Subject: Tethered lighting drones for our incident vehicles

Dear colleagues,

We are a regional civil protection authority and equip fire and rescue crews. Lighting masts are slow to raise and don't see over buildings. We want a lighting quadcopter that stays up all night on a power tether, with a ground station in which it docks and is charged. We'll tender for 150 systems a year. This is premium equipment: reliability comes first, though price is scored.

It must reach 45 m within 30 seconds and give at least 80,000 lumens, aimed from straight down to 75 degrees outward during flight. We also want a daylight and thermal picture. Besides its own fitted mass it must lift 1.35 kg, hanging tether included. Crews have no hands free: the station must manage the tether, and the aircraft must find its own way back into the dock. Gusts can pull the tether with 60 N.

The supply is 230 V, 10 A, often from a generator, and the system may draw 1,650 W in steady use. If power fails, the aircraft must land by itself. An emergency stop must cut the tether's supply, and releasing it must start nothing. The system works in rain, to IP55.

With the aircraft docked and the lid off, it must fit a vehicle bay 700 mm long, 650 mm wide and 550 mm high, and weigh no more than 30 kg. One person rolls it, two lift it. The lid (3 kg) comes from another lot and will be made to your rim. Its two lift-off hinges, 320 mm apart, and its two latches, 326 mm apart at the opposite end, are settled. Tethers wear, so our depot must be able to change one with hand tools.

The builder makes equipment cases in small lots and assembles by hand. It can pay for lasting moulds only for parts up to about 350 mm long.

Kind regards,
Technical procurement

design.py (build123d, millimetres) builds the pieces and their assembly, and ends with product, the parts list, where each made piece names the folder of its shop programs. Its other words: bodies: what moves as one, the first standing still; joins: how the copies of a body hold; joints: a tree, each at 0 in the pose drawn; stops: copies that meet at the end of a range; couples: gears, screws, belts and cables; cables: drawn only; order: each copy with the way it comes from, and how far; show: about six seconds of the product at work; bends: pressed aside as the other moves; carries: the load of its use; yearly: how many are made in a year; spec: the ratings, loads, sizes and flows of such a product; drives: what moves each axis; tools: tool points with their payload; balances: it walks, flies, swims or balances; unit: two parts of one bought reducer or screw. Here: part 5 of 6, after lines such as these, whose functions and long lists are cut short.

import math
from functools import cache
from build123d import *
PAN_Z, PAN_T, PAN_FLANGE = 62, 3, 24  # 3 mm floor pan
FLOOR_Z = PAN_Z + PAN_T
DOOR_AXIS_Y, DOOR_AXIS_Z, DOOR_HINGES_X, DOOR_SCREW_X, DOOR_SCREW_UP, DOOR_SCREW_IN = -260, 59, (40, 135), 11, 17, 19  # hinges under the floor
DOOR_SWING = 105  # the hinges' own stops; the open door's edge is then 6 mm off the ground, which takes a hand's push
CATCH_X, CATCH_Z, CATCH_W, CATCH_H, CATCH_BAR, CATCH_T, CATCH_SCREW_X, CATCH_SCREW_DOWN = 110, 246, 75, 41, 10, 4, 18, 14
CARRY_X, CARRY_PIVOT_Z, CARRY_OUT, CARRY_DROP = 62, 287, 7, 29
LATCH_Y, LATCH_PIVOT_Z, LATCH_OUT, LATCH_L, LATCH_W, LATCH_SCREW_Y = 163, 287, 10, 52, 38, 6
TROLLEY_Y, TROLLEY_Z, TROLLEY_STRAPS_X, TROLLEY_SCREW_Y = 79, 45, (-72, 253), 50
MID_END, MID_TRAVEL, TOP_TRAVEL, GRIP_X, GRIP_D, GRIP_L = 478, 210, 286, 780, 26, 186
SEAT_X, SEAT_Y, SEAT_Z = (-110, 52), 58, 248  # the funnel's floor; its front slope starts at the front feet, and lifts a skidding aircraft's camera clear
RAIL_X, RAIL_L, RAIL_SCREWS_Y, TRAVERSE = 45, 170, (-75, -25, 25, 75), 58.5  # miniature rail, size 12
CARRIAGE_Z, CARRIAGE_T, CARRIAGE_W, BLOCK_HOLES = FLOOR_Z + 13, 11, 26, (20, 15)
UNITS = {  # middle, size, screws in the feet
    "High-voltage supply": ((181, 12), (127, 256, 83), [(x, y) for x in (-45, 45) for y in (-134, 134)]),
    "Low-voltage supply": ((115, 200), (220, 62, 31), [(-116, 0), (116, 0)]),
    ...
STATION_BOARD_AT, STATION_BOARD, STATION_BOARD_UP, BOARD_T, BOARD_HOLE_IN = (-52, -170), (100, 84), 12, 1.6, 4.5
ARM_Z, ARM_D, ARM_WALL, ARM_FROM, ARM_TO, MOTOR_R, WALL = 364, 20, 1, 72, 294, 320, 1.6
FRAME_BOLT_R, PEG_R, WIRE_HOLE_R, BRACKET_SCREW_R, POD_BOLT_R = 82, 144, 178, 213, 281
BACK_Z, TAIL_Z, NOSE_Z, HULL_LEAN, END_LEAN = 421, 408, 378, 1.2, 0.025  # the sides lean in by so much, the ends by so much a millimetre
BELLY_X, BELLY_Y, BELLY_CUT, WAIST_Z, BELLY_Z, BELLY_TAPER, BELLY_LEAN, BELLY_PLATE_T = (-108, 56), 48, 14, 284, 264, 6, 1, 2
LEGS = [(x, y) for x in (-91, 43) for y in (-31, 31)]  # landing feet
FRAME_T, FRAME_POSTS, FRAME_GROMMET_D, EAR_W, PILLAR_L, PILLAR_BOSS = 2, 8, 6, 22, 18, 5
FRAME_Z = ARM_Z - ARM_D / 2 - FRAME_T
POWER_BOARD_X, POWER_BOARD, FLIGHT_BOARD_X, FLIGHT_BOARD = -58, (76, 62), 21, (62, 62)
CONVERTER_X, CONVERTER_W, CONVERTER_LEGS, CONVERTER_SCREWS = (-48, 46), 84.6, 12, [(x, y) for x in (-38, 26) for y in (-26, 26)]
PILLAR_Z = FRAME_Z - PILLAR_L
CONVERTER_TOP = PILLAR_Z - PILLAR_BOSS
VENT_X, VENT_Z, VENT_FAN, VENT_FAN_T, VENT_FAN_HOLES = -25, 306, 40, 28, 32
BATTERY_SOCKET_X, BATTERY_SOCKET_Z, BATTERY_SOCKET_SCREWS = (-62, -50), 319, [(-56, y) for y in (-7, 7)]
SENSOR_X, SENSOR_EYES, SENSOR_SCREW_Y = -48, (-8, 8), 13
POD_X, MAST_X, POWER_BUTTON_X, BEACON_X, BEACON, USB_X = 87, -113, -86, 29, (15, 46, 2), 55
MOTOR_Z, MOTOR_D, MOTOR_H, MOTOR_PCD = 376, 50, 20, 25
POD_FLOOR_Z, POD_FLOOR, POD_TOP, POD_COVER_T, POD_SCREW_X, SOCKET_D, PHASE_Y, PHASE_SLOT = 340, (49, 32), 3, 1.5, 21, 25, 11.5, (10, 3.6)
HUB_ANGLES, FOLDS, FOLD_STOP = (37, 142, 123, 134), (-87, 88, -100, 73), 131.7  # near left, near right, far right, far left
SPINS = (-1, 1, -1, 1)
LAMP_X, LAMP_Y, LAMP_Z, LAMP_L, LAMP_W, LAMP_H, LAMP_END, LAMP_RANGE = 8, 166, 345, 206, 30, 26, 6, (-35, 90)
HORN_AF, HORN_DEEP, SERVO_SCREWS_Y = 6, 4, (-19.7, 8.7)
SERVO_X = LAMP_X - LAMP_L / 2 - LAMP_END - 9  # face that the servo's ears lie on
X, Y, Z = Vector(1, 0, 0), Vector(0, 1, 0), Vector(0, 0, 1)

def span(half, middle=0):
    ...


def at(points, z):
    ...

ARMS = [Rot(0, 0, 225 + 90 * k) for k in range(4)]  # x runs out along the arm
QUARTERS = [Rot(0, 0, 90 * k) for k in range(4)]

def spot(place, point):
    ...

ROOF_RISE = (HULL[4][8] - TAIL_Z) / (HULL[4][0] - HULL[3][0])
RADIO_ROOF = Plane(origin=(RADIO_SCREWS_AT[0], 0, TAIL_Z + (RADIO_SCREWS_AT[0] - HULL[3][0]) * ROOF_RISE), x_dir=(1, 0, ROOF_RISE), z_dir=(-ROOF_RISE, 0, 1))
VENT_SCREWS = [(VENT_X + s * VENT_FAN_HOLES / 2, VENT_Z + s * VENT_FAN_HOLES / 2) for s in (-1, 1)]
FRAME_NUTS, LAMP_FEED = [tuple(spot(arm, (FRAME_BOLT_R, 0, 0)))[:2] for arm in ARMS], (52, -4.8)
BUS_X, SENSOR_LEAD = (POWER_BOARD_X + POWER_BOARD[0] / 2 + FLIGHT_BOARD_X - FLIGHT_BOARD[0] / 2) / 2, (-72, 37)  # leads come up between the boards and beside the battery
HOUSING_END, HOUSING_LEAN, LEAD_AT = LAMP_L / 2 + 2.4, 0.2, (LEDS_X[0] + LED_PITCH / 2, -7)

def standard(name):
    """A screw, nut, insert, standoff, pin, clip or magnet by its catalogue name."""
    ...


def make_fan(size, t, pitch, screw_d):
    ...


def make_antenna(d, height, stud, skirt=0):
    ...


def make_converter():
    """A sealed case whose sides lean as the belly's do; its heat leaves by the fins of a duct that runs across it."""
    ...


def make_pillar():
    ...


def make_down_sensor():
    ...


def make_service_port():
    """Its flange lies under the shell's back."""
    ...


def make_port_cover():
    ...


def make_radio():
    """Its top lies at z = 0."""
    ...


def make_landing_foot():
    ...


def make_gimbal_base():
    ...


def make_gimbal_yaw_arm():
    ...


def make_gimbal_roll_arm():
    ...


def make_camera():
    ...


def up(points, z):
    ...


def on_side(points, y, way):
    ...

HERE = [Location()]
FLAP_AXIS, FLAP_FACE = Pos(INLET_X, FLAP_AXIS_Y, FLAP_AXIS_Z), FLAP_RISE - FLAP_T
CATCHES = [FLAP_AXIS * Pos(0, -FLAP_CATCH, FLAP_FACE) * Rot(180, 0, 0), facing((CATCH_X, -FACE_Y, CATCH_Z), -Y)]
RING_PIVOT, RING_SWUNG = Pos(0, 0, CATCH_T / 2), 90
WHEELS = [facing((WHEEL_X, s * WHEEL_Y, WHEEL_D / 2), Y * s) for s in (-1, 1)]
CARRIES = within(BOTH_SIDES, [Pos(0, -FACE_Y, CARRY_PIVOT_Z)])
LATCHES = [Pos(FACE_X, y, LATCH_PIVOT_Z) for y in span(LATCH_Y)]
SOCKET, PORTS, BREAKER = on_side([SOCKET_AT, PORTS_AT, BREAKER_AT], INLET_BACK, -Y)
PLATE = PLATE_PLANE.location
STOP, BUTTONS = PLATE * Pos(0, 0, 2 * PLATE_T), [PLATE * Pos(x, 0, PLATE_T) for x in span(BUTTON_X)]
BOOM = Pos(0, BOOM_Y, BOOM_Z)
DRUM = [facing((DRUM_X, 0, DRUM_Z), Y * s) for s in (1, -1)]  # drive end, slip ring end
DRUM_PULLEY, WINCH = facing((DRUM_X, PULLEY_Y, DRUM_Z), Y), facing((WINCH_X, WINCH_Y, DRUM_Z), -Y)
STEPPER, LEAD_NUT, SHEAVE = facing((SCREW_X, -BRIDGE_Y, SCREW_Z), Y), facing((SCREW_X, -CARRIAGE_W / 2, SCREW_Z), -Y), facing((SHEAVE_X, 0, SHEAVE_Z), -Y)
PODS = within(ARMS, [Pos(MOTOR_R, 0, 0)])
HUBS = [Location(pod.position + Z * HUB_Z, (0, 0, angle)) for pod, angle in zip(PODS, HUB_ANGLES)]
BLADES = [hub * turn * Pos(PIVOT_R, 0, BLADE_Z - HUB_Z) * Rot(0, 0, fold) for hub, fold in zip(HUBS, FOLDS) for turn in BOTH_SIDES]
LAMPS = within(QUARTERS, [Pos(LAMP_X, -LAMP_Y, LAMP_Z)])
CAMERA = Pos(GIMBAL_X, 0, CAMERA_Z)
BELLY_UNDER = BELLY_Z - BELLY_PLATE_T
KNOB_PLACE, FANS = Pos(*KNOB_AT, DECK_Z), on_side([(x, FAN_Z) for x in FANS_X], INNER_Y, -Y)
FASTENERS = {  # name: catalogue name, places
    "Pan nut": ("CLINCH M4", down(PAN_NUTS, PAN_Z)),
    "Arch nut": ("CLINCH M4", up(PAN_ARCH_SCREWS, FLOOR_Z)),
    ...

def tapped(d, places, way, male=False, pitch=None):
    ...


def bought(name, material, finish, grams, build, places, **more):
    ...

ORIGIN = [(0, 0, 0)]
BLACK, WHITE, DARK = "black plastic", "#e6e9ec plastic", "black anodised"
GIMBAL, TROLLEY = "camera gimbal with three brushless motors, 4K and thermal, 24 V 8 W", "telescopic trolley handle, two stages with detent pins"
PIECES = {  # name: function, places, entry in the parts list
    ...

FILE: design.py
    "Converter": bought("sealed airborne converter 400 V to 24 V 1500 W with finned duct, fan output, four dimmable constant-current lamp outputs, thermistor inputs, output diode and input fuse", "aluminium and electronics", "aluminium", 450, make_converter, HERE,
                        threads=tapped(3, at(CONVERTER_SCREWS, BELLY_Z), Z * 8) + tapped(3, at(CONVERTER_SCREWS, PILLAR_Z), Z * -7) + tapped(3, [(x, VENT_FAN_T - CONVERTER_W / 2, z) for x, z in VENT_SCREWS], Y * 7.5)),
    "Pillar": bought("hexagon pillar M3 x 18, male and female", "aluminium", "aluminium", 1.1, make_pillar, up(CONVERTER_SCREWS, PILLAR_Z), threads=tapped(3, ORIGIN, Z * -6, True) + tapped(3, [(0, 0, PILLAR_L)], Z * -8)),
    # 6.5 L/s through 0.065 m2 of fins carry off 3.2 W/K, so the converter's 80 W of loss warm it by 25 K.
    "Converter fan": bought("axial fan 40 x 40 x 28, IP68, 24 V 6 W, 10 L/s, 400 Pa", "PBT", BLACK, 50, lambda: make_fan(VENT_FAN, VENT_FAN_T, VENT_FAN_HOLES, 3.4), on_side([(VENT_X, VENT_Z)], -CONVERTER_W / 2, Y)),
    "Down sensor": bought("downward camera with infrared range finder, 5 V 1 W", "electronics", BLACK, 14, make_down_sensor, [Pos(SENSOR_X, 0, BELLY_Z)], threads=tapped(3, [(0, y, 0) for y in span(SENSOR_SCREW_Y)], Z * 6)),
    "Landing foot": bought("polyethylene glide foot 15 x 14", "HDPE", BLACK, 1.5, make_landing_foot, up(LEGS, BELLY_UNDER)),
    "RTK pod": bought("two-antenna RTK receiver with heading output and compass, in a helical antenna 38 x 44, 5 V 2 W", "ASA", BLACK, 38, lambda: make_antenna(38, 44, 8, 9), [Pos(POD_X, 0, BACK_Z)], threads=tapped(8, ORIGIN, Z * -8, True)),
    "RTK mast": bought("helical RTK antenna 24 x 58, 5 V", "ASA", BLACK, 18, lambda: make_antenna(24, 58, 8), [Pos(MAST_X, 0, TAIL_Z)], threads=tapped(8, ORIGIN, Z * -8, True)),
    "Service port": bought("sealed USB-C panel socket", "PA6", BLACK, 4, make_service_port, [Pos(USB_X, 0, BACK_Z)]),
    "Port cover": bought("rubber cover for a USB-C socket", "rubber", "black rubber", 0.4, make_port_cover, [Pos(USB_X, 0, BACK_Z)], flexible=True),
    "Radio": bought("data and video radio 2.4 GHz with antennas, Ethernet and serial ports, 5 V 4 W", "electronics", BLACK, 16, make_radio, [Pos(0, 0, -WALL) * RADIO_ROOF.location * Pos(WALL * ROOF_RISE, 0, 0)]),
    "Gimbal base": bought(GIMBAL, "aluminium and rubber", DARK, 48, make_gimbal_base, [CAMERA]),
    "Gimbal yaw arm": bought(GIMBAL, "aluminium", DARK, 30, make_gimbal_yaw_arm, [CAMERA]),
    "Gimbal roll arm": bought(GIMBAL, "aluminium", DARK, 29, make_gimbal_roll_arm, [CAMERA]),
    "Camera": bought(GIMBAL, "aluminium and glass", "#26282c paint", 90, make_camera, [CAMERA]),
    **{name: (lambda size=size: standard(size), places, {"bought": size}) for name, (size, places) in FASTENERS.items()},
}


def copies(name):
    build, places, _ = PIECES[name]
    part = build()
    return [place * part for place in places]


if __name__ == "__main__":
    assembly = Compound(children=[
        *copies("Floor pan"),  # Floor pan
        *copies("Long post"),  # Long post
        *copies("Short post"),  # Short post
        *copies("Corner plate"),  # Corner plate
        *copies("Corner cap"),  # Corner cap
        *copies("Foot near"),  # Foot near
        *copies("Foot far"),  # Foot far
        *copies("Wheel arch near"),  # Wheel arch near
        *copies("Wheel arch far"),  # Wheel arch far
        *copies("Foot pad"),  # Foot pad
        *copies("Inlet panel"),  # Inlet panel
        *copies("Fan panel"),  # Fan panel
        *copies("Handle end panel"),  # Handle end panel
        *copies("Wheel end panel"),  # Wheel end panel
        *copies("Outlet filter"),  # Outlet filter
        *copies("Fan louvre"),  # Fan louvre
        *copies("Outlet louvre"),  # Outlet louvre
        *copies("Drain baffle"),  # Drain baffle
        *copies("Bumper strip"),  # Bumper strip
        *copies("Side rail"),  # Side rail
        *copies("Latch rail"),  # Latch rail
        *copies("Hinge rail"),  # Hinge rail
        *copies("Lid hinge"),  # Lid hinge
        *copies("Inlet box"),  # Inlet box
        *copies("Inlet seal"),  # Inlet seal
        *copies("Flap strike"),  # Flap strike
        *copies("Flap"),  # Flap
        *copies("Door"),  # Door
        *copies("Battery bay"),  # Battery bay
        *copies("Bay wall"),  # Bay wall
        *copies("Deck"),  # Deck
        *copies("Landing funnel"),  # Landing funnel
        *copies("Side block right"),  # Side block right
        *copies("Side block left"),  # Side block left
        *copies("Control plate"),  # Control plate
        *copies("Stop guard"),  # Stop guard
        *copies("Buffer strip"),  # Buffer strip
        *copies("Tether eyelet"),  # Tether eyelet
        *copies("Eyelet gasket"),  # Eyelet gasket
        *copies("Boom foot"),  # Boom foot
        *copies("Boom shim"),  # Boom shim
        *copies("Antenna boom"),  # Antenna boom
        *copies("Drum flange"),  # Drum flange
        *copies("Drum core"),  # Drum core
        *copies("Drum tie"),  # Drum tie
        *copies("Drive stub"),  # Drive stub
        *copies("Hollow stub"),  # Hollow stub
        *copies("Winch cheek"),  # Winch cheek
        *copies("Motor mount"),  # Motor mount
        *copies("Bridge"),  # Bridge
        *copies("Bridge leg"),  # Bridge leg
        *copies("Carriage"),  # Carriage
        *copies("Sheave arm"),  # Sheave arm
        *copies("Sheave"),  # Sheave
        *copies("Station board"),  # Station board
        *copies("Upper shell"),  # Upper shell
        *copies("Lower shell"),  # Lower shell
        *copies("Chin"),  # Chin
        *copies("Battery shelf"),  # Battery shelf
        *copies("Belly plate"),  # Belly plate
        *copies("Centre frame"),  # Centre frame
        *copies("Tether anchor"),  # Tether anchor
        *copies("Power board"),  # Power board
        *copies("Flight board"),  # Flight board
        *copies("Beacon window"),  # Beacon window
        *copies("Arm tube"),  # Arm tube
        *copies("Motor pod"),  # Motor pod
        *copies("Pod cover"),  # Pod cover
        *copies("Hub plate"),  # Hub plate
        *copies("Blade CW"),  # Blade CW
        *copies("Blade CCW"),  # Blade CCW
        *copies("Lamp bracket"),  # Lamp bracket
        *copies("Lamp heat sink"),  # Lamp heat sink
        *copies("Lamp housing"),  # Lamp housing
        *copies("Lamp gasket"),  # Lamp gasket
        *copies("Lamp board"),  # Lamp board
        *copies("Pivot bush"),  # Pivot bush
        *copies("Duct seal"),  # Duct seal
        *copies("Wheel"),  # Wheel
        *copies("Axle"),  # Axle
        *copies("Axle insert"),  # Axle insert
        *copies("Cell insert"),  # Cell insert
        *copies("Antenna insert"),  # Antenna insert
        *copies("Trolley sleeves"),  # Trolley sleeves
        *copies("Trolley tubes"),  # Trolley tubes
        *copies("Trolley top tube"),  # Trolley top tube
        *copies("Trolley grip"),  # Trolley grip
        *copies("Carry mount"),  # Carry mount
        *copies("Carry handle"),  # Carry handle
        *copies("Latch base"),  # Latch base
        *copies("Latch loop"),  # Latch loop
        *copies("Flap hinge leaf"),  # Flap hinge leaf
        *copies("Flap hinge arm"),  # Flap hinge arm
        *copies("Door hinge leaf"),  # Door hinge leaf
        *copies("Door hinge arm"),  # Door hinge arm
        *copies("Catch base"),  # Catch base
        *copies("Pull ring"),  # Pull ring
        *copies("Mains socket"),  # Mains socket
        *copies("Mains plug"),  # Mains plug
        *copies("Plug nut"),  # Plug nut
        *copies("Data ports"),  # Data ports
        *copies("Mains breaker"),  # Mains breaker
        *copies("Blanking plug"),  # Blanking plug
        *copies("Flap magnet"),  # Flap magnet
        *copies("Door seal"),  # Door seal
        *copies("Corner light"),  # Corner light
        *copies("Arch light"),  # Arch light
        *copies("Case fan"),  # Case fan
        *copies("Filter frame"),  # Filter frame
        *copies("Filter mat"),  # Filter mat
        *copies("Deck seal"),  # Deck seal
        *copies("Drain fitting"),  # Drain fitting
        *copies("Drain cup"),  # Drain cup
        *copies("Tether wiper"),  # Tether wiper
        *copies("Deck grommet"),  # Deck grommet
        *copies("Bay grommet"),  # Bay grommet
        *copies("Post sleeve"),  # Post sleeve
        *copies("High-voltage supply"),  # High-voltage supply
        *copies("Low-voltage supply"),  # Low-voltage supply
        *copies("Mains filter"),  # Mains filter
        *copies("Contactor"),  # Contactor
        *copies("Station battery"),  # Station battery
        *copies("Stop body"),  # Stop body
        *copies("Stop head"),  # Stop head
        *copies("Stop nut"),  # Stop nut
        *copies("Push button"),  # Push button
        *copies("Power button"),  # Power button
        *copies("Button nut"),  # Button nut
        *copies("Potentiometer"),  # Potentiometer
        *copies("Tension knob"),  # Tension knob
        *copies("Knob nut"),  # Knob nut
        *copies("Boom spring"),  # Boom spring
        *copies("Boom pivot"),  # Boom pivot
        *copies("Base antenna"),  # Base antenna
        *copies("Drum bearing inner"),  # Drum bearing inner
        *copies("Drum bearing outer"),  # Drum bearing outer
        *copies("Sheave bearing inner"),  # Sheave bearing inner
        *copies("Sheave bearing outer"),  # Sheave bearing outer
        *copies("Sheave sleeve"),  # Sheave sleeve
        *copies("Sheave spacer"),  # Sheave spacer
        *copies("Tether coil"),  # Tether coil
        *copies("Drum grommet"),  # Drum grommet
        *copies("Key"),  # Key
        *copies("Drum pulley"),  # Drum pulley
        *copies("Motor pulley"),  # Motor pulley
        *copies("Belt"),  # Belt
        *copies("Winch motor"),  # Winch motor
        *copies("Winch motor shaft"),  # Winch motor shaft
        *copies("Stepper"),  # Stepper
        *copies("Lead screw"),  # Lead screw
        *copies("Lead nut"),  # Lead nut
        *copies("Guide rail"),  # Guide rail
        *copies("Guide block"),  # Guide block
        *copies("Load cell"),  # Load cell
        *copies("Earth lock washer"),  # Earth lock washer
        *copies("Earth lug"),  # Earth lug
        *copies("Slip ring"),  # Slip ring
        *copies("Slip ring rotor"),  # Slip ring rotor
        *copies("Rotor sleeve"),  # Rotor sleeve
        *copies("Drum plug"),  # Drum plug
        *copies("Plug saddle"),  # Plug saddle
        *copies("Home switch"),  # Home switch
        *copies("Home switch nut"),  # Home switch nut
        *copies("Motor base"),  # Motor base
        *copies("Motor windings"),  # Motor windings
        *copies("Motor bearing"),  # Motor bearing
        *copies("Motor bell"),  # Motor bell
        *copies("Motor driver"),  # Motor driver
        *copies("Hub sleeve"),  # Hub sleeve
        *copies("Blade washer"),  # Blade washer
        *copies("Blade spring"),  # Blade spring
        *copies("Pod spacer"),  # Pod spacer
        *copies("Frame spacer"),  # Frame spacer
        *copies("Arm liner"),  # Arm liner
        *copies("Arm grommet"),  # Arm grommet
        *copies("Frame grommet"),  # Frame grommet
        *copies("Servo"),  # Servo
        *copies("Servo horn"),  # Servo horn
        *copies("Pivot pin"),  # Pivot pin
        *copies("Lamp grommet"),  # Lamp grommet
        *copies("Lamp screw seal"),  # Lamp screw seal
        *copies("LED"),  # LED
        *copies("LED lens"),  # LED lens
        *copies("Tether plug"),  # Tether plug
        *copies("Battery socket"),  # Battery socket
        *copies("Flight battery"),  # Flight battery
        *copies("Converter"),  # Converter
        *copies("Pillar"),  # Pillar
        *copies("Converter fan"),  # Converter fan
        *copies("Down sensor"),  # Down sensor
        *copies("Landing foot"),  # Landing foot
        *copies("RTK pod"),  # RTK pod
        *copies("RTK mast"),  # RTK mast
        *copies("Service port"),  # Service port
        *copies("Port cover"),  # Port cover
        *copies("Radio"),  # Radio
        *copies("Gimbal base"),  # Gimbal base
        *copies("Gimbal yaw arm"),  # Gimbal yaw arm
        *copies("Gimbal roll arm"),  # Gimbal roll arm
        *copies("Camera"),  # Camera
        *copies("Pan nut"),  # Pan nut
        *copies("Arch nut"),  # Arch nut
        *copies("Rail nut"),  # Rail nut
        *copies("Pan screw"),  # Pan screw
        *copies("Arch screw"),  # Arch screw
        *copies("Post screw"),  # Post screw
        *copies("Plate screw"),  # Plate screw
        *copies("Trolley screw"),  # Trolley screw
        *copies("Unit screw"),  # Unit screw
        *copies("Earth screw"),  # Earth screw
        *copies("Rim earth screw"),  # Rim earth screw
        *copies("Bay screw"),  # Bay screw
        *copies("Bay wall nut"),  # Bay wall nut
        *copies("Bay wall screw"),  # Bay wall screw
        *copies("Station standoff"),  # Station standoff
        *copies("Station board screw"),  # Station board screw
        *copies("Fan screw"),  # Fan screw
        *copies("Carry screw"),  # Carry screw
        *copies("Latch screw"),  # Latch screw
        *copies("Lid hinge screw"),  # Lid hinge screw
        *copies("Socket screw"),  # Socket screw
        *copies("Strike screw"),  # Strike screw
        *copies("Leaf screw"),  # Leaf screw
        *copies("Flap screw"),  # Flap screw
        *copies("Flap catch screw"),  # Flap catch screw
        *copies("Door insert"),  # Door insert
        *copies("Door screw"),  # Door screw
        *copies("Door catch screw"),  # Door catch screw
        *copies("Door magnet"),  # Door magnet
        *copies("Door hinge screw"),  # Door hinge screw
        *copies("Corner screw"),  # Corner screw
        *copies("Deck screw"),  # Deck screw
        *copies("Eyelet nut"),  # Eyelet nut
        *copies("Eyelet screw"),  # Eyelet screw
        *copies("Boom screw"),  # Boom screw
        *copies("Boom pin"),  # Boom pin
        *copies("Base antenna nut"),  # Base antenna nut
        *copies("Tie screw"),  # Tie screw
        *copies("Stub screw"),  # Stub screw
        *copies("Cheek screw"),  # Cheek screw
        *copies("Slip ring screw"),  # Slip ring screw
        *copies("Drum set screw"),  # Drum set screw
        *copies("Motor set screw"),  # Motor set screw
        *copies("Winch motor screw"),  # Winch motor screw
        *copies("Mount screw"),  # Mount screw
        *copies("Bridge screw"),  # Bridge screw
        *copies("Leg nut"),  # Leg nut
        *copies("Leg screw"),  # Leg screw
        *copies("Stepper nut"),  # Stepper nut
        *copies("Stepper screw"),  # Stepper screw
        *copies("Saddle screw"),  # Saddle screw
        *copies("Rail screw"),  # Rail screw
        *copies("Carriage screw"),  # Carriage screw
        *copies("Nut screw"),  # Nut screw
        *copies("Cell screw"),  # Cell screw
        *copies("Sheave arm screw"),  # Sheave arm screw
        *copies("Sheave screw"),  # Sheave screw
        *copies("Sheave nut"),  # Sheave nut
        *copies("Root insert"),  # Root insert
        *copies("Root screw"),  # Root screw
        *copies("Frame screw"),  # Frame screw
        *copies("Frame nut"),  # Frame nut
        *copies("Frame bolt"),  # Frame bolt
        *copies("Frame standoff"),  # Frame standoff
        *copies("Board screw"),  # Board screw
        *copies("Battery standoff"),  # Battery standoff
        *copies("Battery screw"),  # Battery screw
        *copies("Belly screw"),  # Belly screw
        *copies("Converter screw"),  # Converter screw
        *copies("Foot screw"),  # Foot screw
        *copies("Anchor nut"),  # Anchor nut
        *copies("Anchor screw"),  # Anchor screw
        *copies("Battery socket screw"),  # Battery socket screw
        *copies("Vent screw"),  # Vent screw
        *copies("Roof screw"),  # Roof screw
        *copies("Gimbal insert"),  # Gimbal insert
        *copies("Gimbal screw"),  # Gimbal screw
        *copies("Pod insert"),  # Pod insert
        *copies("Pod bolt"),  # Pod bolt
        *copies("Motor screw"),  # Motor screw
        *copies("Pod cover screw"),  # Pod cover screw
        *copies("Hub screw"),  # Hub screw
        *copies("Blade screw"),  # Blade screw
        *copies("Blade nut"),  # Blade nut
        *copies("Clamp screw"),  # Clamp screw
        *copies("Clamp nut"),  # Clamp nut
        *copies("Bracket screw"),  # Bracket screw
        *copies("Servo screw"),  # Servo screw
        *copies("Pivot insert"),  # Pivot insert
        *copies("Lamp screw"),  # Lamp screw
        *copies("Bush clip"),  # Bush clip
    ])


# ---- Bodies, joints and joins
def names(*pieces):
    return [f"{piece}-{k + 1}" for piece in pieces for k in range(len(PIECES[piece][1]))]


def share(k, of, *pieces):
    """The copies of these pieces that belong to the k-th of so many like groups."""
    return [copy for piece in pieces for each in [len(PIECES[piece][1]) // of] for copy in names(piece)[k * each:(k + 1) * each]]


def place_of(copy):
    piece, _, k = copy.rpartition("-")
    return PIECES[piece][1][int(k) - 1]


def way_of(place, way=Z):
    return [round(v, 6) for v in spot(place, way) - place.position]


def pairs(pieces, holders, how):
    """Each copy of the pieces is joined to its holder."""
    pieces, holders = names(pieces), holders if isinstance(holders, list) else names(holders)
    return [[copy, holders[k * len(holders) // len(pieces)], how] for k, copy in enumerate(pieces)]


def hinge(name, on, place, axis, limits=None, **more):
    return {"name": name, "type": "hinge", "on": on, "moves": name, "at": list(place.position), "axis": way_of(place, axis), **({"range": list(limits)} if limits else {}), **more}


def slide(name, on, place, axis, limits, **more):
    return {**hinge(name, on, place, axis, limits, **more), "type": "slide"}


FOUR = range(4)
BLADE_COPIES = [f"Blade {'CW' if SPINS[k // 2] < 0 else 'CCW'}-{k // 4 * 2 + k % 2 + 1}" for k in range(8)]
BLADE_RANGES = [span(FOLD_STOP, -fold) for fold in FOLDS for _ in range(2)]
BODIES = {
    "case": [],
    "aircraft": names(
        "Upper shell", "Lower shell", "Chin", "Battery shelf", "Pillar", "Belly plate", "Centre frame", "Tether anchor", "Anchor nut", "Anchor screw", "Tether plug", "Power board", "Flight board", "Beacon window", "Arm tube", "Motor pod", "Pod cover",
        "Lamp bracket", "Pivot bush", "Power button", "Motor base", "Motor windings", "Motor bearing", "Motor driver", "Servo", "Flight battery", "Converter", "Converter fan", "Down sensor",
        "Landing foot", "RTK pod", "RTK mast", "Service port", "Gimbal base", "Root insert", "Root screw", "Frame screw", "Frame standoff", "Board screw", "Battery standoff", "Battery screw",
        "Belly screw", "Foot screw", "Vent screw", "Antenna insert", "Gimbal insert", "Gimbal screw", "Pod insert", "Pod bolt", "Motor screw", "Pod cover screw", "Clamp screw", "Clamp nut",
        "Servo screw", "Bush clip", "Pod spacer", "Arm liner", "Arm grommet", "Battery socket", "Battery socket screw",
        "Duct seal", "Converter screw", "Frame nut", "Frame grommet", "Frame bolt", "Frame spacer", "Bracket screw", "Port cover", "Radio", "Roof screw") + ["Button nut-3"],
    **{f"rotor {k + 1}": share(k, 4, "Motor bell", "Hub plate", "Hub sleeve", "Blade washer", "Blade spring", "Hub screw", "Blade screw", "Blade nut") for k in FOUR},
    **{f"blade {k + 1}": [copy] for k, copy in enumerate(BLADE_COPIES)},
    **{f"lamp {k + 1}": share(k, 4, "Lamp heat sink", "Lamp housing", "Lamp gasket", "Lamp board", "Lamp grommet", "LED", "LED lens", "Lamp screw seal", "Lamp screw", "Pivot insert", "Pivot pin", "Servo horn") for k in FOUR},
    "gimbal yaw": names("Gimbal yaw arm"), "gimbal roll": names("Gimbal roll arm"), "gimbal pitch": names("Camera"),
    "drum": names("Drum flange", "Drum core", "Drum tie", "Drive stub", "Hollow stub", "Tie screw", "Stub screw", "Tether coil", "Drum grommet", "Drum bearing inner", "Key", "Drum pulley", "Drum set screw", "Slip ring rotor", "Rotor sleeve", "Drum plug", "Plug saddle", "Saddle screw"),
    "winch motor": names("Winch motor shaft", "Motor pulley", "Motor set screw"),
    "traverse": names("Guide block", "Carriage", "Carriage screw", "Lead nut", "Nut screw", "Cell insert", "Cell screw", "Load cell", "Sheave arm", "Sheave arm screw", "Sheave screw", "Sheave nut", "Sheave sleeve", "Sheave spacer", "Sheave bearing inner"),
    "lead screw": names("Lead screw"), "sheave": names("Sheave", "Sheave bearing outer"),
    **{f"{part} {k + 1}": [f"{piece}-{k + 1}"] for part, piece in (("wheel", "Wheel"), ("carry handle", "Carry handle"), ("latch", "Latch loop"), ("pull ring", "Pull ring")) for k in range(2)},
    "trolley": names("Trolley tubes"), "trolley top": names("Trolley top tube", "Trolley grip"),
    "flap": names("Flap", "Flap hinge arm", "Flap screw", "Flap catch screw", "Flap magnet") + ["Catch base-1"],
    "door": names("Door", "Door hinge arm", "Door insert", "Door screw", "Door catch screw", "Door magnet") + ["Catch base-2"],
    "plug": names("Mains plug", "Plug nut"), "stop": names("Stop head"), "knob": names("Tension knob"), "boom": names("Antenna boom", "Base antenna", "Base antenna nut"),
}
JOINTS = [
    slide("aircraft", "case", Pos(0, 0, SEAT_Z), Z, (0, 45000), loose=True, lifts_off=True, holds_by="load"),
    *[hinge(f"rotor {k + 1}", "aircraft", HUBS[k], Z) for k in FOUR],
    *[hinge(f"blade {k + 1}", f"rotor {k // 2 + 1}", BLADES[k], Z, BLADE_RANGES[k], holds_by=[f"Blade washer-{2 * k + 2}", BLADE_COPIES[k]], after={f"blade {(k ^ 1) + 1}": -FOLDS[k // 2]}) for k in range(8)],  # they fold either way; spinning throws them straight
    *[hinge(f"lamp {k + 1}", "aircraft", LAMPS[k], -X, LAMP_RANGE) for k in FOUR],
    hinge("gimbal yaw", "aircraft", CAMERA, Z, (-60, 60)), hinge("gimbal roll", "gimbal yaw", CAMERA, X, (-35, 35)), hinge("gimbal pitch", "gimbal roll", CAMERA, Y, (-25, 90)),
    hinge("drum", "case", DRUM[0], Z), hinge("winch motor", "case", WINCH, -Z),
    slide("traverse", "case", Pos(RAIL_X, 0, CARRIAGE_Z), Y, span(TRAVERSE)), hinge("lead screw", "case", STEPPER, Z), hinge("sheave", "traverse", SHEAVE, Z),
    *[hinge(f"wheel {k + 1}", "case", WHEELS[k], Z) for k in range(2)],
    *[hinge(f"carry handle {k + 1}", "case", CARRIES[k] * Pos(0, -CARRY_OUT, 0), -X, (0, 90), holds_by="hand") for k in range(2)],
    *[hinge(f"latch {k + 1}", "case", LATCHES[k] * Pos(LATCH_OUT, 0, 0), -Y, (0, 90), holds_by="hand") for k in range(2)],
    slide("trolley", "case", Pos(0, 0, TROLLEY_Z), X, (-MID_TRAVEL, 0), holds_by=["Trolley tubes-1", "Trolley sleeves-1"]),  # the handle's own lock pins hold both stages
    slide("trolley top", "trolley", Pos(MID_END, 0, TROLLEY_Z), X, (-TOP_TRAVEL, 0), holds_by=["Trolley top tube-1", "Trolley tubes-1"]),
    hinge("flap", "case", FLAP_AXIS, -X, (0, 90), holds_by=["Flap magnet-1", "Flap strike-1"], after={"plug": 180}),
    hinge("door", "case", Pos(CATCH_X, DOOR_AXIS_Y, DOOR_AXIS_Z), X, (0, DOOR_SWING), holds_by=["Door magnet-1", "Battery bay-1"]),
    hinge("pull ring 1", "flap", CATCHES[0] * RING_PIVOT, X, (0, RING_SWUNG), holds_by="hand"), hinge("pull ring 2", "door", CATCHES[1] * RING_PIVOT, -X, (0, RING_SWUNG), holds_by="hand"),
    slide("plug", "case", SOCKET, Z, (0, 180), loose=True),  # it locks by a twist inside the socket
    slide("stop", "case", STOP, -Z, (0, 4), holds_by=["Stop head-1", "Stop body-1"]),
    hinge("boom", "case", BOOM, Z, (0, 90), holds_by=["Boom spring-1", "Antenna boom-1"]),
    hinge("knob", "case", KNOB_PLACE, Z, span(150), holds_by=["Tension knob-1", "Potentiometer-1"]),
]
STOPS = [{"joint": joint, "at": value, "between": list(two)} for joint, value, *two in [
    *[(f"blade {k + 1}", end, BLADE_COPIES[k], f"Hub sleeve-{k // 2 * 4 + 3 + (n != k % 2)}") for k in range(8) for n, end in enumerate(BLADE_RANGES[k])],
    *[("traverse", end, "Guide block-1", "Guide rail-1") for end in span(TRAVERSE)],
    *[("trolley", end, "Trolley tubes-1", "Trolley sleeves-1") for end in (-MID_TRAVEL, 0)],
    *[("trolley top", end, "Trolley top tube-1", "Trolley tubes-1") for end in (-TOP_TRAVEL, 0)],
    *[(f"latch {k}", 0, f"Latch loop-{k}", f"Latch base-{k}") for k in (1, 2)],
    *[(f"carry handle {k}", 90, f"Carry handle-{k}", f"Carry mount-{2 * k}") for k in (1, 2)],
    *[("boom", end, "Antenna boom-1", "Boom pin-1") for end in (0, 90)],
    ("flap", 0, "Flap hinge arm-1", "Flap hinge leaf-1"), ("flap", 90, "Flap magnet-1", "Flap strike-1"),
    ("door", 0, "Door-1", "Battery bay-1"),
]]
JOINS = [join for row in [
    ("Station standoff", "Floor pan", "press"), ("Frame standoff", "Centre frame", "press"), ("Battery standoff", "Battery shelf", "press"), ("Axle insert", names("Wheel arch near", "Wheel arch far"), "press"),
    ("Door insert", "Door", "press"), ("Cell insert", "Carriage", "press"), ("Root insert", "Lower shell", "press"),
    ("Antenna insert", "Upper shell", "press"), ("Gimbal insert", "Chin", "press"), ("Pod insert", "Motor pod", "press"),
    ("Pivot insert", "Lamp housing", "press"), ("Lamp grommet", "Lamp housing", "snap"), ("Bush clip", "Pivot bush", "snap"), ("Arm grommet", "Arm tube", "snap"), ("Anchor nut", "Belly plate", "press"),
    ("Drum bearing inner", ["Drive stub-1", "Hollow stub-1"], "press"), ("Drum bearing outer", "Winch cheek", "glue"), ("Sheave bearing outer", "Sheave", "press"),
    ("Pan nut", "Floor pan", "press"), ("Arch nut", "Floor pan", "press"), ("Rail nut", "Floor pan", "press"), ("Eyelet nut", "Bridge", "press"), ("Leg nut", "Bridge leg", "press"), ("Bay wall nut", "Bay wall", "press"),
    ("Boom pin", "Boom foot", "press"), ("Post sleeve", "Long post", "press"), ("Deck grommet", "Deck", "snap"), ("Bay grommet", "Bay wall", "snap"), ("Drum grommet", "Drum core", "snap"),
    ("Side block right", "Deck", "glue"), ("Side block left", "Deck", "glue"), ("Deck seal", "Deck", "glue"), ("Drain fitting", ["Landing funnel-1", "Floor pan-1"], "glue"), ("Outlet filter", "Wheel end panel", "glue"),
    ("Fan louvre", "Fan panel", "glue"), ("Outlet louvre", "Wheel end panel", "glue"), ("Drain baffle", "Floor pan", "glue"),
    ("Rotor sleeve", "Hollow stub", "press"), ("Slip ring rotor", "Rotor sleeve", "press"), ("Drum plug", "Plug saddle", "clamp"), ("Stepper nut", "Bridge", "press"), ("Drain cup", "Bridge", "glue"),
    ("Tether wiper", "Tether eyelet", "snap"), ("Blanking plug", "Inlet box", "snap"), ("Door seal", "Inlet panel", "glue"), ("Duct seal", "Converter", "glue"), ("Port cover", "Service port", "press"), ("Frame nut", "Centre frame", "press"), ("Frame grommet", "Centre frame", "snap"), ("Beacon window", "Upper shell", "glue"),
    ("Foot pad", names("Foot near", "Foot far"), "glue"), ("Corner light", "Long post", "glue"), ("Corner cap", "Corner plate", "glue"), ("Chin", "Upper shell", "glue"), ("Arch light", names("Wheel arch near", "Wheel arch far"), "glue"),
    ("Bumper strip", ["Inlet panel-1", "Fan panel-1"], "glue"), ("Inlet box", "Inlet panel", "glue"), ("Inlet seal", "Inlet box", "glue"), ("Flap magnet", "Flap", "glue"),
    ("Door magnet", "Door", "glue"), ("Landing funnel", "Deck", "glue"), ("Buffer strip", "Deck", "glue"), ("LED lens", "Lamp housing", "glue"), ("Motor driver", "Pod cover", "glue"),
    ("Tether plug", "Tether anchor", "glue"), ("Arm liner", "Arm tube", "glue"), ("LED", "Lamp board", "solder"), ("Lamp bracket", "Arm tube", "clamp"), ("Arm liner", "Upper shell", "clamp"),
] for join in pairs(*row)]


# ---- Order of assembly
def put(pieces, way=None, travel=60, **more):
    chosen = [copy for piece in ([pieces] if isinstance(pieces, str) else pieces) for copy in (names(piece) if piece in PIECES else [piece])]
    return [{"put": chosen, **({"from": list(way), "travel": travel} if way is not None else {}), **more}]


def fit(pieces, travel=30, sign=1):
    """Screws and the like go in along their own axes."""
    ways = {}
    for copy in put(pieces)[0]["put"]:
        ways.setdefault(tuple(way_of(place_of(copy), Z * sign)), []).append(copy)
    return [step for way, chosen in ways.items() for step in put(chosen, way, travel)]


def group(name, steps, way=None, travel=60, **more):
    return [{"group": name, "steps": steps}, *put(f"@{name}", way, travel, **more)]


def drum_steps():
    ends = [(k, Y * s, stub) for k, (s, stub) in enumerate(((1, "Drive stub"), (-1, "Hollow stub")))]
    steps = put("Drum flange-1") + put("Drum tie", -Y) + fit(share(0, 2, "Tie screw")) + group("core", put("Drum core") + put("Drum grommet", X, 20), -Y, 140) + put("Drum flange-2", -Y) + fit(share(1, 2, "Tie screw"))
    for k, way, stub in ends:
        steps += put(stub, way) + fit(share(k, 2, "Stub screw")) + put(share(k, 2, "Drum bearing inner", "Drum bearing outer"), way)
    steps += put("Tether coil", in_place="wound")
    for k, way, _ in ends:
        steps += put(share(k, 2, "Winch cheek"), way)
    return steps + put("Rotor sleeve", -Y) + put(["Slip ring", "Slip ring rotor"], -Y) + fit("Slip ring screw") + put("Drum plug", -Y) + put("Plug saddle", -Y) + fit("Saddle screw") + put("Key", X, 20) + put("Drum pulley", Y) + fit("Drum set screw", 60)


def arm_steps(k):
    mine, out = lambda *pieces: share(k, 4, *pieces), way_of(ARMS[k], X)
    pod = put(mine("Motor pod")) + fit(mine("Pod insert")) + put(mine("Motor base", "Motor windings", "Motor bearing", "Motor bell"), Z) + fit(mine("Motor screw"), 50)
    pod += group(f"driver {k + 1}", put(mine("Pod cover")) + put(mine("Motor driver"), Z), -Z) + fit(mine("Pod cover screw"))
    steps = put(mine("Arm tube")) + put(mine("Arm liner"), way_of(ARMS[k], -X), 90) + put(mine("Arm grommet"), -Z, 20)
    steps += put(mine("Lamp bracket"), out, 140) + fit(mine("Bracket screw")) + fit(mine("Clamp screw")) + fit(mine("Clamp nut"))
    steps += put(mine("Servo", "Servo horn"), way_of(QUARTERS[k], X), 40) + fit(mine("Servo screw"))
    steps += group(f"pod {k + 1}", pod, out) + fit(mine("Pod spacer"), 40) + fit(mine("Pod bolt"), 40)
    return group(f"arm {k + 1}", steps, Z, 80) + fit(mine("Frame spacer"), 40) + fit(mine("Frame bolt"), 40)


def lamp_steps(k):
    mine = lambda *pieces: share(k, 4, *pieces)
    bar = put(mine("Lamp housing")) + fit(mine("Pivot insert")) + fit(mine("Lamp grommet")) + put(mine("LED lens"), Z) + put(mine("Lamp gasket"), Z)
    bar += group(f"emitters {k + 1}", put(mine("Lamp board")) + put(mine("LED"), Z), Z) + put(mine("Lamp heat sink"), Z) + fit(mine("Lamp screw seal")) + fit(mine("Lamp screw"))
    return group(f"bar {k + 1}", bar, path=[way_of(QUARTERS[k], X * (HORN_DEEP + 0.2)), [0, 0, -120]]) + fit(mine("Pivot bush")) + put(mine("Bush clip"), -Z, 25) + fit(mine("Pivot pin"), 40)


def propeller_steps(k):
    mine = lambda *pieces: share(k, 4, *pieces)
    (lower, upper), washers = mine("Hub plate"), mine("Blade washer")
    steps = put(lower) + put(mine("Hub sleeve"), Z) + put(washers[::2], Z) + put(BLADE_COPIES[2 * k:2 * k + 2], Z) + put(washers[1::2], Z) + put(mine("Blade spring"), Z) + put(upper, Z)
    return group(f"propeller {k + 1}", steps + fit(mine("Blade screw")) + fit(mine("Blade nut")), Z) + fit(mine("Hub screw"))


def aircraft_steps():
    belly_steps = put("Belly plate") + fit("Anchor nut") + put("Down sensor", Z) + group("shelf", put("Battery shelf") + fit("Battery standoff", sign=-1), Z) + fit("Belly screw")
    converter = put("Converter") + put("Converter fan", -Y) + fit("Vent screw", 40) + fit("Duct seal") + fit("Pillar")
    frame = put("Centre frame") + fit("Frame standoff", sign=-1) + fit("Frame nut") + fit("Frame grommet") + put("Battery socket", -Z) + fit("Battery socket screw")
    back = put("Upper shell") + fit("Antenna insert") + put("Power button", Z) + fit("Button nut-3", 60) + put(["Service port", "Radio"], -Z) + fit("Roof screw")
    back += put("Chin", -Z) + fit("Gimbal insert") + put(["Beacon window", "Port cover"], Z) + put(["RTK pod", "RTK mast"], Z)
    back += put(["Gimbal base", "Gimbal yaw arm", "Gimbal roll arm", "Camera"], -Z) + fit("Gimbal screw")
    steps = put("Lower shell") + fit("Root insert") + group("belly", belly_steps, -Z) + put("Landing foot", -Z) + fit("Foot screw")
    steps += group("converter", converter, Z, 120) + fit("Converter screw") + group("frame", frame, Z) + fit("Frame screw")
    steps += put(["Power board", "Flight board"], Z) + fit("Board screw") + [step for k in FOUR for step in arm_steps(k)]
    steps += group("back", back, Z, 130) + fit("Root screw") + [step for k in FOUR for step in lamp_steps(k)]
    steps += group("tether end", put("Tether anchor") + put("Tether plug", Z), -Z) + fit("Anchor screw") + put("Flight battery", -X, 150) + fit("Battery screw")
    return steps + [step for k in FOUR for step in propeller_steps(k)]


def station_steps():
    steps = put("Floor pan") + fit(["Pan nut", "Arch nut", "Rail nut"]) + fit("Station standoff", sign=-1) + fit("Drain fitting-2") + put("Drain baffle", -Z)
    for end, way in (("near", -Y), ("far", Y)):
        steps += put([f"Foot {end}", f"Wheel arch {end}"], way, 90)
    steps += fit("Pan screw") + fit("Arch screw") + put(["Long post", "Short post"], Z, 260) + fit("Post screw", 180) + fit("Axle insert") + put("Foot pad", -Z) + fit("Post sleeve", 40) + fit("Corner light") + put("Arch light-1", -Y) + put("Arch light-2", Y) + fit("Wheel", 60) + fit("Axle", 60)
    steps += group("drum", drum_steps(), Z, 280) + fit("Cheek screw")
    steps += put(["Trolley sleeves", "Trolley tubes", "Trolley top tube", "Trolley grip"], -Z) + fit("Trolley screw")
    steps += put(["Guide rail", "Guide block"], Z) + fit("Rail screw")
    bearings = [share(k, 2, "Sheave bearing inner", "Sheave bearing outer") for k in range(2)]
    sheave = put("Sheave") + put(bearings[1], Y, 20) + put("Sheave sleeve", -Y, 30) + put(bearings[0], -Y, 20)
    arm = put("Load cell") + put("Sheave arm", Z) + fit("Sheave arm screw") + put("Sheave spacer", -Y) + group("sheave", sheave, -Y) + fit("Sheave screw", 50) + fit("Sheave nut")
    steps += group("carriage", put("Carriage") + fit("Cell insert") + put("Lead nut", -Y) + fit("Nut screw"), Z) + fit("Carriage screw") + group("sensor", arm, Z) + fit("Cell screw")
    bridge = put("Bridge") + fit(["Eyelet nut", "Stepper nut"]) + put("Drain cup", -Z) + put("Home switch", -Y) + fit("Home switch nut", 50)
    steps += group("leg", put("Bridge leg") + fit("Leg nut"), Z, 260) + group("bridge", bridge, Z, 260) + fit("Leg screw") + fit("Bridge screw", 260) + put(["Stepper", "Lead screw"], path=[[0, -185, 0], [0, 0, 260]]) + fit("Stepper screw", 60)
    steps += group("winch motor", put("Motor mount") + put(["Winch motor", "Winch motor shaft"], Y) + fit("Winch motor screw") + put("Motor pulley", -Y) + fit("Motor set screw", 60), Z, 260)
    steps += put("Belt", in_place="threaded") + fit("Mount screw")  # the endless belt is laid over both pulleys, and the mount drawn back in its slots
    steps += put("Station board", Z, 260) + fit("Station board screw") + fit(names("Earth lock washer")[:2]) + fit(names("Earth lug")[:2]) + fit("Earth screw")
    flap = put("Flap") + put("Flap magnet", Z) + put(["Flap hinge leaf", "Flap hinge arm"], path=[[0, 6, 0], [0, 0, 60]]) + fit("Flap screw")
    inlet = put("Inlet panel") + put("Inlet box", Y) + put("Blanking plug", Z, 20) + put(["Mains socket", "Data ports", "Mains breaker"], -Y, 80) + fit("Socket screw", 60)
    inlet += put(["Inlet seal", "Flap strike", "Door seal"], -Y) + fit("Strike screw")
    inlet += group("flap", flap, -Y) + fit("Leaf screw") + put(["Catch base-1", "Pull ring-1"], -Z) + fit("Flap catch screw")
    door = put("Door") + fit("Door insert") + fit("Door magnet") + put(["Catch base-2", "Pull ring-2"], -Y) + fit("Door catch screw") + put(["Door hinge leaf", "Door hinge arm"], Y) + fit("Door screw")
    bay = put("Battery bay")
    for k in range(2):
        bay += group(f"bay wall {k + 1}", put(share(k, 2, "Bay wall")) + fit(share(k, 2, "Bay wall nut", "Bay grommet")), Y) + fit(share(k, 2, "Bay wall screw"))
    steps += put(list(UNITS), Z, 260) + fit("Unit screw", 260)
    steps += group("inlet side", inlet, Z, 260) + group("door", door, -Y) + fit("Door hinge screw") + group("bay", bay, Z, 260) + fit("Bay screw")
    steps += group("fan side", put("Fan panel") + put("Fan louvre", Y) + put(["Filter frame", "Filter mat"], -Y) + put("Case fan", -Y) + fit("Fan screw"), Z, 260)
    steps += put("Handle end panel", Z, 260) + group("wheel end", put("Wheel end panel") + put("Outlet filter", X) + put("Outlet louvre", -X), Z, 260)
    steps += put("Corner plate", Z) + fit("Plate screw") + put("Corner cap", Z) + put(["Side rail", "Latch rail", "Hinge rail"], Z) + fit("Bumper strip")
    steps += fit("Earth lock washer-3") + fit("Earth lug-3") + fit("Rim earth screw")
    for k, way in enumerate((-Y, Y)):
        steps += put(share(k, 2, "Carry mount", "Carry handle"), way)
    steps += fit("Carry screw") + put(["Latch base", "Latch loop"], X) + fit("Latch screw") + put("Lid hinge", -X) + put("Lid hinge screw", path=[[-14, 0, 0], [0, 0, 40]])
    slope = way_of(PLATE)
    deck = put("Deck") + put("Landing funnel", -Z) + put("Buffer strip", Z) + put("Control plate", slope) + put("Stop guard", slope) + put(["Stop body", "Stop head"], slope) + put("Push button", slope)
    deck += fit(["Stop nut", "Button nut-1", "Button nut-2"]) + group("boom foot", put("Boom foot") + fit("Boom pin"), Z) + fit("Boom screw") + fit("Deck grommet") + fit("Drain fitting-1")
    deck += put(["Side block right", "Side block left"], Z, 100) + put(["Potentiometer", "Tension knob"], Z) + fit("Knob nut") + put("Deck seal", Z, 100)
    steps += group("deck", deck, Z, 120) + put("Eyelet gasket", Z, 80) + group("eyelet", put("Tether eyelet") + put("Tether wiper", -Z), Z, 80) + fit("Eyelet screw") + fit("Corner screw") + fit("Deck screw")
    steps += put("Boom shim", Z) + group("boom", put("Antenna boom") + put("Base antenna", Z) + fit("Base antenna nut"), Z) + fit("Boom spring") + fit("Boom pivot")
    return steps + put(["Mains plug", "Plug nut"], -Y, 140)


# ---- Cables
def cable(d, finish, body, *route):
    """A run with rounded corners; a name among the points hands the rest of it to that body."""
    points, owners = [], []
    for item in route:
        if isinstance(item, str):
            body = item
        else:
            points.append(Vector(item))
            owners.append(body)
    legs = [b - a for a, b in zip(points, points[1:])]
    through = [[owners[0], points[0], legs[0]]]
    for k, (a, b) in enumerate(zip(legs, legs[1:]), 1):
        back = min(max(4 * d * math.tan(math.radians(a.get_angle(b)) / 2), 2 * d), a.length * (0.9 if k == 1 else 0.48), b.length * (0.9 if k == len(legs) - 1 else 0.48))
        through += [[owners[k], points[k] - a.normalized() * back, a], [owners[k], points[k] + b.normalized() * back, b]]
    through.append([owners[-1], points[-1], legs[-1]])
    return {"d": d, "finish": finish, "through": [[owner, [round(v, 2) for v in p], [round(v, 4) for v in way.normalized()]] for owner, p, way in through]}


def lying(d, *route):
    """A loose cord that runs smoothly through its points."""
    points = [Vector(p) for _, p in route]
    ways = [b - a for a, b in zip([points[0], *points], [*points[1:], points[-1]])]
    return {"d": d, "finish": "black rubber", "through": [[body, list(p), [round(v, 4) for v in (way if p[2] > d else Vector(way.X, way.Y)).normalized()]] for (body, p), way in zip(route, ways)]}


def terminal(name, k, z):
    """A unit's k-th terminal, and the point over it at that height."""
    (x, y), (length, width, height), _ = UNITS[name]
    return [(x - length / 2 + 6, y + k * width / 8, h) for h in (FLOOR_Z + height - 9, z)]


def header(x, y, z, board_at=STATION_BOARD_AT, top=PAN_Z + STATION_BOARD_UP + BOARD_T):
    """A connector on a board, and the point over it at that height."""
    return [(board_at[0] + x, board_at[1] + y, h) for h in (top, z)]


def power(x, y, z):
    return header(x, y, z, (POWER_BOARD_X, 0), FRAME_Z + FRAME_POSTS + BOARD_T)


def flight(x, y, z):
    return header(x, y, z, (FLIGHT_BOARD_X, 0), FRAME_Z + FRAME_POSTS + BOARD_T)

# Each plug of the station board is keyed to its own socket by pole count and coding pegs.
STATION_PLUGS = {"supply": (35, 35), "battery": (43, 18), "winch": (-16, 35), "stepper": (17, 35), "cell": (1, 35), "home": (43, -12), "stop": (29, -35), "coil": (-43, 18), "lights": (10, -35), "antenna": (-32, 35), "knob": (-43, -3), "data": (-28, -35), "arch": (-43, -22), "fans": (-8, -35)}
POWER_PLUGS = {"converter": (10, 10), "battery": (10, -10), "flight": (32, 0), "pack": (-14, 0), 0: (-14, -17), 1: (24, -23), 2: (24, 23), 3: (-14, 17)}
FLIGHT_PLUGS = {"power": (-26, 0), "pod": (26, 8), "gimbal": (26, -8), "converter": (-26, 16), "button": (-26, -16), "sensor": (-6, 26), "radio": (6, 26), "port": (0, -26), 0: (-17, -26), 1: (17, -26), 2: (17, 26), 3: (-17, 26)}
MAINS, EARTH, LOW, SIGNAL = "#6b4423 plastic", "#6fae2a plastic", "red plastic", "#8a8d91 plastic"


def station(plug, z):
    return header(*STATION_PLUGS[plug], z)


def arm_cables(k):
    arm, quarter, pod = (lambda *points, frame=frame: [spot(frame[k], p) for p in points] for frame in (ARMS, QUARTERS, PODS))
    (plug_x, plug_y), (feed_r, feed_y), hole_x = POWER_PLUGS[k], LAMP_FEED, LAMP_X + LEAD_AT[0]
    top = 392 if k in (1, 2) else 386
    return [
        *[cable(3.2, finish, "aircraft", *power(plug_x + 2.5 * s, plug_y, top + 2 * s), *arm((48 + 2 * s, 4.8, top + 2 * s), (68 + s, 4.8, ARM_Z + 2 * s), (314 + 2 * s, 4.8, ARM_Z + 2 * s), (314 + 2 * s, 4.8, POD_FLOOR_Z + 5))) for s, finish in ((1, LOW), (-1, "black rubber"))],
        cable(1.5, SIGNAL, "aircraft", *power(plug_x, plug_y - math.copysign(7, plug_y), top + 5), *arm((52, 4.5, top + 5), (70, 4.5, ARM_Z + 5), (321, 4.5, ARM_Z + 5), (321, 4.5, POD_FLOOR_Z + 5))),
        *[cable(2.8, "black rubber", "aircraft", *pod((x, 9, POD_FLOOR_Z + 4), (x, 9, 354), (x, PHASE_Y, 366), (x, PHASE_Y, MOTOR_Z + 4.3))) for x in (-3, 0, 3)],
        cable(3, "black rubber", "aircraft", *arm((feed_r, feed_y, CONVERTER_TOP), (feed_r, feed_y, ARM_Z - 1), (120, feed_y, ARM_Z - 1), (WIRE_HOLE_R - 0.8, -0.6, ARM_Z + 1), (WIRE_HOLE_R - 0.8, -0.6, 326)), *quarter((-92, -112, 318)), f"lamp {k + 1}", *quarter((hole_x, -126, LAMP_Z - 7), (hole_x, LAMP_W / 2 - LAMP_Y - 2, LAMP_Z - 7))),
        cable(2, SIGNAL, "aircraft", *flight(*FLIGHT_PLUGS[k], 382), *arm((58, -4.5, 382), (72, -4.5, ARM_Z + 3.5), (120, -4.5, ARM_Z + 3.5), (WIRE_HOLE_R + 1.2, 0.9, ARM_Z + 4), (WIRE_HOLE_R + 1.2, 0.9, LAMP_Z)), *quarter((SERVO_X - 17, -LAMP_Y + 6, LAMP_Z))),
    ]


def bus_cables():
    """Two leads of 8 mm2 each from the converter and from the battery's socket."""
    runs = []
    for s, finish in ((1, LOW), (-1, "black rubber")):
        for plug in ("converter", "battery"):
            x, y = POWER_PLUGS[plug][0], POWER_PLUGS[plug][1] + 3.6 * s
            start = [(BUS_X, y, CONVERTER_TOP)] if plug == "converter" else [(BATTERY_SOCKET_X[1], y + 10, 335), (BUS_X, y, 335)]
            runs.append(cable(5, finish, "aircraft", *start, (BUS_X, y, 402), *power(x, y, 402)[::-1]))
    return runs
